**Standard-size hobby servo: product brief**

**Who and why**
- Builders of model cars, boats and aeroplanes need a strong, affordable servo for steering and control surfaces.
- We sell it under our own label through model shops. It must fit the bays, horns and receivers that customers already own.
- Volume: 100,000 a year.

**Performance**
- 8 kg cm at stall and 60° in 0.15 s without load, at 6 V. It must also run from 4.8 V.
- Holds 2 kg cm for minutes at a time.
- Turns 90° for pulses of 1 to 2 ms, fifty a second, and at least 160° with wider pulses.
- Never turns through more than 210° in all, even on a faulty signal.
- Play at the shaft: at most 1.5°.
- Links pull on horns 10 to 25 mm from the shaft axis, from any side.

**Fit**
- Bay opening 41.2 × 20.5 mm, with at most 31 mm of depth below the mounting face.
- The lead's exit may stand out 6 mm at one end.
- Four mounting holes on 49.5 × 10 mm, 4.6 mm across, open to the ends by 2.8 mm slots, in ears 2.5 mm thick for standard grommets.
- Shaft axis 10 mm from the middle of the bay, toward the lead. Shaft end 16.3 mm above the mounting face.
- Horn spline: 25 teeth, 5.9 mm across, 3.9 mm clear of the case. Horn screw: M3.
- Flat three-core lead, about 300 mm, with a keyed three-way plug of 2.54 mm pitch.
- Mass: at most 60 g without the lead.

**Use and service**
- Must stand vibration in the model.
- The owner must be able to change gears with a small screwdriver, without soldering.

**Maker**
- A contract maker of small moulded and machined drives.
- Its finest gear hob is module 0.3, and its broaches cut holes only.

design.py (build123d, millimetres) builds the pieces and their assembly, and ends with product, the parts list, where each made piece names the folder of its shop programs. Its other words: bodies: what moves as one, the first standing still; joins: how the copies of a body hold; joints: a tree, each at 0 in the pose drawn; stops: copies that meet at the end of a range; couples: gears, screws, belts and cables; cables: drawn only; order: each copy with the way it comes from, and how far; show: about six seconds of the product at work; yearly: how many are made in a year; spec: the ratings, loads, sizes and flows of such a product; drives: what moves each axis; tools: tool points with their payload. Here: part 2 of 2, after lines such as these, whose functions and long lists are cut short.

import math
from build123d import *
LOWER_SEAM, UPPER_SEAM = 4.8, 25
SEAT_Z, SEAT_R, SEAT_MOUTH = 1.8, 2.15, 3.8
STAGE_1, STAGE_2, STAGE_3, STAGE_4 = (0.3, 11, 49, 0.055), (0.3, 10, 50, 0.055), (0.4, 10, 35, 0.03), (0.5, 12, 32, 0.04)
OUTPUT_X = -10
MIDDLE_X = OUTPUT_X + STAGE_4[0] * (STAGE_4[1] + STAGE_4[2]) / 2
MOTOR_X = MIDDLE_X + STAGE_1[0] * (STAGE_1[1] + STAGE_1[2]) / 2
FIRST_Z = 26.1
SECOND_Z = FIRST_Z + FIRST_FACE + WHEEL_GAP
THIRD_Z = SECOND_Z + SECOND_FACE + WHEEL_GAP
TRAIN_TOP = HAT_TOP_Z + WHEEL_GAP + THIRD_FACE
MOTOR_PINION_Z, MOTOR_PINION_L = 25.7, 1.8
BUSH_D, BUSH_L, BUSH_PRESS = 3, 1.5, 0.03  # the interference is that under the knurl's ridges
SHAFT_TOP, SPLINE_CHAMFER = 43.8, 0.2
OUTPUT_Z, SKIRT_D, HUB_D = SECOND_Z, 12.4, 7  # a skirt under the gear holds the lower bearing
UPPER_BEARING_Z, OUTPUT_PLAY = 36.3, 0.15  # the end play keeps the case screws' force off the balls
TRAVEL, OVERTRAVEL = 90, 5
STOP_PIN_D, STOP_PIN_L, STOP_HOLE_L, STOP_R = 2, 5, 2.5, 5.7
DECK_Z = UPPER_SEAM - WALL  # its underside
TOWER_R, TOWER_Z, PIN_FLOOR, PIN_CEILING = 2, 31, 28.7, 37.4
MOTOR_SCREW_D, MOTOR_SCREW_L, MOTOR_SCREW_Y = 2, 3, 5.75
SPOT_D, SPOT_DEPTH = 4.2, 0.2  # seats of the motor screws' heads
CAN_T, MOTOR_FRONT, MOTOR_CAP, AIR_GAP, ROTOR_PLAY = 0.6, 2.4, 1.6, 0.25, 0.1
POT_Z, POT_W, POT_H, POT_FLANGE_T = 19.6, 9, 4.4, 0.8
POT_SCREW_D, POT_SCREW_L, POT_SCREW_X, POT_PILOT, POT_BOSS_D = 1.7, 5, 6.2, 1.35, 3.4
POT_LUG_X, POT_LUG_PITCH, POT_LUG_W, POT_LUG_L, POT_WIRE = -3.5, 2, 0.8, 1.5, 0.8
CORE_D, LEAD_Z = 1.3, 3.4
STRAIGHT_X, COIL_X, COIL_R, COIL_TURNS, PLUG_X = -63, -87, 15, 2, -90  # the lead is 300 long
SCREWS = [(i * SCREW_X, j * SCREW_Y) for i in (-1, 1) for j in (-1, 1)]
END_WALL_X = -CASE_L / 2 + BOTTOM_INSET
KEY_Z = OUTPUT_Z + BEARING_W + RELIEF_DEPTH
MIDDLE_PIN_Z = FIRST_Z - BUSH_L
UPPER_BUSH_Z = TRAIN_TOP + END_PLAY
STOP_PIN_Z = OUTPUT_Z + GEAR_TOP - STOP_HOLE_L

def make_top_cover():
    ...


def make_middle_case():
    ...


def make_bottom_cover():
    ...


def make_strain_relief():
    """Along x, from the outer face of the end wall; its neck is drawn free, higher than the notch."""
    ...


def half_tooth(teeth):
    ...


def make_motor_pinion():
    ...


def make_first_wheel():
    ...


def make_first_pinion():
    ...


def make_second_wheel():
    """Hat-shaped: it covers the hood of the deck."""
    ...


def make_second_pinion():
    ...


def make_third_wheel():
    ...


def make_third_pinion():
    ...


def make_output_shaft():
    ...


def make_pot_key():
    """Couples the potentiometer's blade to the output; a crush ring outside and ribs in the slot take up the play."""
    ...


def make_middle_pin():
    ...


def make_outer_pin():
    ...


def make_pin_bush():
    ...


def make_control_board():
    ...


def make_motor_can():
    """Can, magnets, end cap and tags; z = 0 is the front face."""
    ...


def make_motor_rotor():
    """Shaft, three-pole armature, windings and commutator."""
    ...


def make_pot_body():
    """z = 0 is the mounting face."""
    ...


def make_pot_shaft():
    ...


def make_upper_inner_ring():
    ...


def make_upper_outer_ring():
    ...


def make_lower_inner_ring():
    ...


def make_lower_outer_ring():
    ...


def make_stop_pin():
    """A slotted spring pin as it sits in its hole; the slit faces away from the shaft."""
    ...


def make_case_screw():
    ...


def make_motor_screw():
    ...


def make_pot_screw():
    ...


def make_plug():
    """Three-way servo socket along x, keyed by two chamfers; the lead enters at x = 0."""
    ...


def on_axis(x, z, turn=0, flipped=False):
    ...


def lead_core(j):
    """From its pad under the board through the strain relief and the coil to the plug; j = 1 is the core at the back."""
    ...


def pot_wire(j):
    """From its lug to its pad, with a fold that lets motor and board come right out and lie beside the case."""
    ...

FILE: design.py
if __name__ == "__main__":
    case_screw, motor_screw, pot_screw, pin_bush = make_case_screw(), make_motor_screw(), make_pot_screw(), make_pin_bush()
    assembly = Compound(children=[
        Location() * make_middle_case(),  # Middle case-1
        Location() * make_top_cover(),  # Top cover-1
        Location() * make_bottom_cover(),  # Bottom cover-1
        Location((END_WALL_X, 0, LEAD_Z)) * make_strain_relief(),  # Strain relief-1
        *[Location((x, y, SEAT_Z), (180, 0, 0)) * case_screw for x, y in SCREWS],  # Case screw
        on_axis(OUTPUT_X, OUTPUT_Z) * make_output_shaft(),  # Output shaft-1
        on_axis(OUTPUT_X - STOP_R, STOP_PIN_Z) * make_stop_pin(),  # Stop pin-1
        on_axis(OUTPUT_X, KEY_Z) * make_pot_key(),  # Potentiometer key-1
        on_axis(OUTPUT_X, UPPER_BEARING_Z) * make_upper_inner_ring(),  # Upper bearing inner ring-1
        on_axis(OUTPUT_X, UPPER_BEARING_Z) * make_upper_outer_ring(),  # Upper bearing outer ring-1
        on_axis(OUTPUT_X, OUTPUT_Z) * make_lower_inner_ring(),  # Lower bearing inner ring-1
        on_axis(OUTPUT_X, OUTPUT_Z) * make_lower_outer_ring(),  # Lower bearing outer ring-1
        on_axis(MIDDLE_X, THIRD_Z, half_tooth(STAGE_4[1])) * make_third_pinion(),  # Third pinion-1
        on_axis(MIDDLE_X, TRAIN_TOP, half_tooth(STAGE_3[2]), True) * make_third_wheel(),  # Third wheel-1
        on_axis(MOTOR_X, TRAIN_TOP, 0, True) * make_second_pinion(),  # Second pinion-1
        on_axis(MOTOR_X, SECOND_Z, half_tooth(STAGE_2[2])) * make_second_wheel(),  # Second wheel-1
        on_axis(MIDDLE_X, THIRD_Z, 0, True) * make_first_pinion(),  # First pinion-1
        on_axis(MIDDLE_X, FIRST_Z, half_tooth(STAGE_1[2])) * make_first_wheel(),  # First wheel-1
        on_axis(MOTOR_X, MOTOR_PINION_Z + MOTOR_PINION_L, half_tooth(STAGE_1[1]), True) * make_motor_pinion(),  # Motor pinion-1
        on_axis(MIDDLE_X, MIDDLE_PIN_Z) * make_middle_pin(),  # Middle pin-1
        on_axis(MOTOR_X, PIN_FLOOR) * make_outer_pin(),  # Outer pin-1
        on_axis(MIDDLE_X, MIDDLE_PIN_Z) * pin_bush,  # Pin bush-1
        on_axis(MIDDLE_X, UPPER_BUSH_Z + BUSH_L, 0, True) * pin_bush,  # Pin bush-2
        on_axis(MOTOR_X, DECK_Z) * make_motor_can(),  # Motor-1
        on_axis(MOTOR_X, DECK_Z) * make_motor_rotor(),  # Motor rotor-1
        *[Location((MOTOR_X, j * MOTOR_SCREW_Y, UPPER_SEAM - SPOT_DEPTH)) * motor_screw for j in (-1, 1)],  # Motor screw
        on_axis(OUTPUT_X, POT_Z) * make_pot_body(),  # Potentiometer-1
        on_axis(OUTPUT_X, POT_Z) * make_pot_shaft(),  # Potentiometer shaft-1
        *[Location((OUTPUT_X + i * POT_SCREW_X, 0, POT_Z - POT_FLANGE_T), (180, 0, 0)) * pot_screw for i in (-1, 1)],  # Potentiometer screw
        Location((0, 0, LOWER_SEAM)) * make_control_board(),  # Control board-1
        Location((PLUG_X, 0, 0)) * make_plug(),  # Plug-1
    ])

CASE = {"material": "PA6-GF30", "finish": "#2b2a30 plastic"}
BRASS = {"material": "brass C360", "finish": "brass"}
PINION = {"material": "alloy steel 42CrMo4", "finish": "steel"}
PIN = {"material": "bearing steel 100Cr6", "finish": "steel"}
MOTOR = "brushed DC motor 17 x 18 mm, 6 V, 20000 rpm, 6.75 mN m and 2.7 A at stall, knurled shaft"
POT = "rotary potentiometer 5 kohm linear, 220 degrees, 3 mm flatted shaft"
BEARING = "ball bearing MR106 6x10x2.5"
ABOVE, BELOW = [0, 0, 1], [0, 0, -1]


def hinge(name, body, x, z, **more):
    return {"name": name, "type": "hinge", "on": "case", "moves": body, "at": [x, 0, z], "axis": ABOVE, **more}


def put(copies, way=None, travel=0):
    return {"put": copies, "from": way, "travel": travel} if way else {"put": copies}


def copies(name, count):
    return [f"{name}-{k + 1}" for k in range(count)]


product = {
    "name": "Standard analog servo, 8 kg cm, metal gears",
    "yearly": 100000,
    "pieces": {
        "Top cover": {"folder": "top_cover", **CASE},
        "Middle case": {"folder": "middle_case", **CASE},
        "Bottom cover": {"folder": "bottom_cover", **CASE},
        "Strain relief": {"folder": "strain_relief", "material": "TPE", "finish": "black rubber"},
        "Output shaft": {"folder": "output_shaft", **BRASS},
        "Potentiometer key": {"folder": "pot_key", "material": "PA6", "finish": "#e6dcae plastic"},
        "Motor pinion": {"folder": "motor_pinion", **BRASS},
        "First wheel": {"folder": "first_wheel", **BRASS},
        "First pinion": {"folder": "first_pinion", **PINION},
        "Second wheel": {"folder": "second_wheel", **BRASS},
        "Second pinion": {"folder": "second_pinion", **PINION},
        "Third wheel": {"folder": "third_wheel", **BRASS},
        "Third pinion": {"folder": "third_pinion", **PINION},
        "Middle pin": {"folder": "middle_pin", **PIN},
        "Outer pin": {"folder": "outer_pin", **PIN},
        "Pin bush": {"folder": "pin_bush", **BRASS},
        "Control board": {"folder": "control_board", "material": "FR4", "finish": "green"},
        "Motor": {"bought": MOTOR, "material": "steel", "finish": "zinc steel", "grams": 11, "threads": [
            {"male": False, "d": MOTOR_SCREW_D, "pitch": 0.4, "from": [0, j * MOTOR_SCREW_Y, 0], "to": [0, j * MOTOR_SCREW_Y, -MOTOR_FRONT]} for j in (-1, 1)]},
        "Motor rotor": {"bought": MOTOR, "material": "steel", "finish": "copper", "grams": 5},
        "Potentiometer": {"bought": POT, "material": "PBT-GF30", "finish": "black plastic", "grams": 0.9},
        "Potentiometer shaft": {"bought": POT, "material": "brass", "finish": "brass", "grams": 0.9},
        "Upper bearing inner ring": {"bought": BEARING, "material": "steel", "finish": "steel", "grams": 0.25},
        "Upper bearing outer ring": {"bought": BEARING, "material": "steel", "finish": "steel", "grams": 0.3},
        "Lower bearing inner ring": {"bought": BEARING, "material": "steel", "finish": "steel", "grams": 0.25},
        "Lower bearing outer ring": {"bought": BEARING, "material": "steel", "finish": "steel", "grams": 0.3},
        "Stop pin": {"bought": "spring pin ISO 8752 2x5", "material": "spring steel", "finish": "blackened steel", "grams": 0.1},
        "Case screw": {"bought": "TAPPING 2x30", "finish": "zinc steel"},
        "Motor screw": {"bought": "ISO7045 M2x3", "finish": "zinc steel"},  # bought with a locking patch on the thread
        "Potentiometer screw": {"bought": "TAPPING 1.7x5", "finish": "zinc steel"},
        "Plug": {"bought": "JR servo plug, 3-way socket connector 2.54 mm, 6 V 3 A", "material": "PA6", "finish": "black plastic", "grams": 0.5},
    },
    "bodies": {
        "case": ["Middle case-1"],
        "output": ["Output shaft-1", "Stop pin-1", "Potentiometer key-1", "Potentiometer shaft-1", "Upper bearing inner ring-1", "Lower bearing outer ring-1"],
        "third gear": ["Third pinion-1", "Third wheel-1"],
        "second gear": ["Second pinion-1", "Second wheel-1"],
        "first gear": ["First pinion-1", "First wheel-1"],
        "rotor": ["Motor rotor-1", "Motor pinion-1"],
    },
    # The outer pin and the bearings' inner rings only slide in, and are shut in. Teeth and pins run in grease, which is no piece
    "joins": [
        ["First wheel-1", "First pinion-1", "press"],
        ["Second wheel-1", "Second pinion-1", "press"],
        ["Third wheel-1", "Third pinion-1", "press"],
        ["Motor pinion-1", "Motor rotor-1", "press"],
        ["Stop pin-1", "Output shaft-1", "press"],
        ["Potentiometer key-1", "Output shaft-1", "press"],
        ["Lower bearing outer ring-1", "Output shaft-1", "press"],
        ["Upper bearing outer ring-1", "Top cover-1", "press"],
        ["Middle pin-1", "Pin bush-1", "press"],
        ["Pin bush-1", "Middle case-1", "press"],
        ["Pin bush-2", "Top cover-1", "press"],
        ["Control board-1", "Motor-1", "solder"],
    ],
    "joints": [
        hinge("output", "output", OUTPUT_X, UPPER_BEARING_Z, range=[-TRAVEL, TRAVEL]),
        hinge("third gear", "third gear", MIDDLE_X, THIRD_Z),
        hinge("second gear", "second gear", MOTOR_X, TOWER_Z),
        hinge("first gear", "first gear", MIDDLE_X, FIRST_Z),
        hinge("rotor", "rotor", MOTOR_X, DECK_Z),
    ],
    "stops": [{"joint": "output", "at": end, "between": ["Stop pin-1", "Top cover-1"]} for end in (-TRAVEL - OVERTRAVEL, TRAVEL + OVERTRAVEL)],
    "couples": [
        {"follows": "third gear", "drive": "output", "ratio": -STAGE_4[2] / STAGE_4[1], "between": ["Third pinion-1", "Output shaft-1"]},
        {"follows": "second gear", "drive": "third gear", "ratio": -STAGE_3[2] / STAGE_3[1], "between": ["Second pinion-1", "Third wheel-1"]},
        {"follows": "first gear", "drive": "second gear", "ratio": -STAGE_2[2] / STAGE_2[1], "between": ["First pinion-1", "Second wheel-1"]},
        {"follows": "rotor", "drive": "first gear", "ratio": -STAGE_1[2] / STAGE_1[1], "between": ["Motor pinion-1", "First wheel-1"]},
    ],
    "drives": [{"joint": "output", "by": ["Motor-1", "Motor rotor-1"], "rated": 0.22, "peak": 0.84, "speed": 557, "brake": False}],
    # The payload is the pull of 8 kg cm on a horn of 20; no horn is fitted, so it stands on the end of the shaft
    "tools": [{"on": "Output shaft-1", "at": [OUTPUT_X, 0, SHAFT_TOP], "payload_kg": 4}],
    # Supply: one rail, 4.8 to 6 V from the receiver, 2.7 A at stall, by the plug and the red and dark cores to J1 of the board.
    # Command: the orange core to J1 and on to the controller U1, an M51660L; the trimmer RV2 sets neutral.
    # Motor: bridge Q1 to Q4 (4 A and more each), its low sides switched through Q5 and Q6; the motor's two tags are soldered into the board.
    # Limiter: 0.05 ohm shunt R1 in the bridge's return; comparator U2 holds Q5 and Q6 off while the mean over some seconds is above 0.7 A.
    # Potentiometer: U1's 2.5 V regulator, 0.5 mA, and U1's position input, by three wires from its pads on the board.
    # There is no brake, fan, fuse or stop button: the bridge is off when the pulses end.
    "cables": [
        *[{"d": CORE_D, "finish": colour, "through": lead_core(j)} for j, colour in ((1, "#2e2626 plastic"), (0, "#c8202e plastic"), (-1, "#f08030 plastic"))],
        *[{"d": POT_WIRE, "finish": colour, "through": pot_wire(j)} for j, colour in ((1, "black plastic"), (0, "white plastic"), (-1, "red plastic"))],
    ],
    # Cables have no steps: potentiometer, wires and lead, with its relief threaded on, are soldered to the board on the bench
    "order": [
        put(["Middle case-1"]),
        {"group": "middle pin", "steps": [put(["Pin bush-1"]), put(["Middle pin-1"], ABOVE, 4)]},
        put(["@middle pin"], ABOVE, 10),
        {"group": "drive unit", "steps": [put(["Motor-1", "Motor rotor-1"]), put(["Motor pinion-1"], ABOVE, 6), put(["Control board-1"], BELOW, 6)]},
        put(["Potentiometer-1", "Potentiometer shaft-1"], BELOW, 32),  # the drive unit lies beside the case, on its wires
        put(copies("Potentiometer screw", 2), BELOW, 25),
        put(["@drive unit"], BELOW, 24),
        put(copies("Motor screw", 2), ABOVE, 12),
        {"group": "first gear", "steps": [put(["First wheel-1"]), put(["First pinion-1"], ABOVE, 5)]},
        put(["@first gear"], ABOVE, 14),
        put(["Outer pin-1"], ABOVE, 12),
        {"group": "second gear", "steps": [put(["Second wheel-1"]), put(["Second pinion-1"], ABOVE, 6)]},
        put(["@second gear"], ABOVE, 14),
        {"group": "output", "steps": [
            put(["Output shaft-1"]),
            put(["Stop pin-1"], ABOVE, 16),
            put(["Potentiometer key-1"], BELOW, 8),
            put(["Lower bearing inner ring-1", "Lower bearing outer ring-1"], BELOW, 6)]},  # pressed by its outer ring
        put(["@output"], ABOVE, 12),  # stop pin toward the lead, onto the blade, which is first turned to mid track
        {"group": "third gear", "steps": [put(["Third pinion-1"]), put(["Third wheel-1"], ABOVE, 5)]},
        put(["@third gear"], ABOVE, 16),
        {"group": "cover", "steps": [
            put(["Top cover-1"]),
            put(["Pin bush-2"], BELOW, 15),
            put(["Upper bearing inner ring-1", "Upper bearing outer ring-1"], BELOW, 15)]},  # pressed by its outer ring
        put(["@cover"], ABOVE, 22),  # then the board's trimmer is set from below, so that 1.5 ms is mid travel
        put(["Strain relief-1"], BELOW, 6),
        put(["Bottom cover-1"], BELOW, 8),
        put(copies("Case screw", 4), BELOW, 34),
        put(["Plug-1"], [1, 0, 0], 6),
    ],
    "show": [
        {"move": {"output": 45}, "seconds": 0.8},
        {"move": {"output": -45}, "seconds": 1.2},
        {"move": {"output": TRAVEL}, "seconds": 1.4},
        {"move": {"output": -TRAVEL}, "seconds": 1.8},
        {"move": {"output": 0}, "seconds": 1},
    ],
    "spec": {"grams": 52, "volts": 6, "size": [None, None, SHAFT_TOP], "mates": [["Output shaft-1", "M3"]], "loads": [{"joint": "output", "newton_metres": 0.78}]},
}
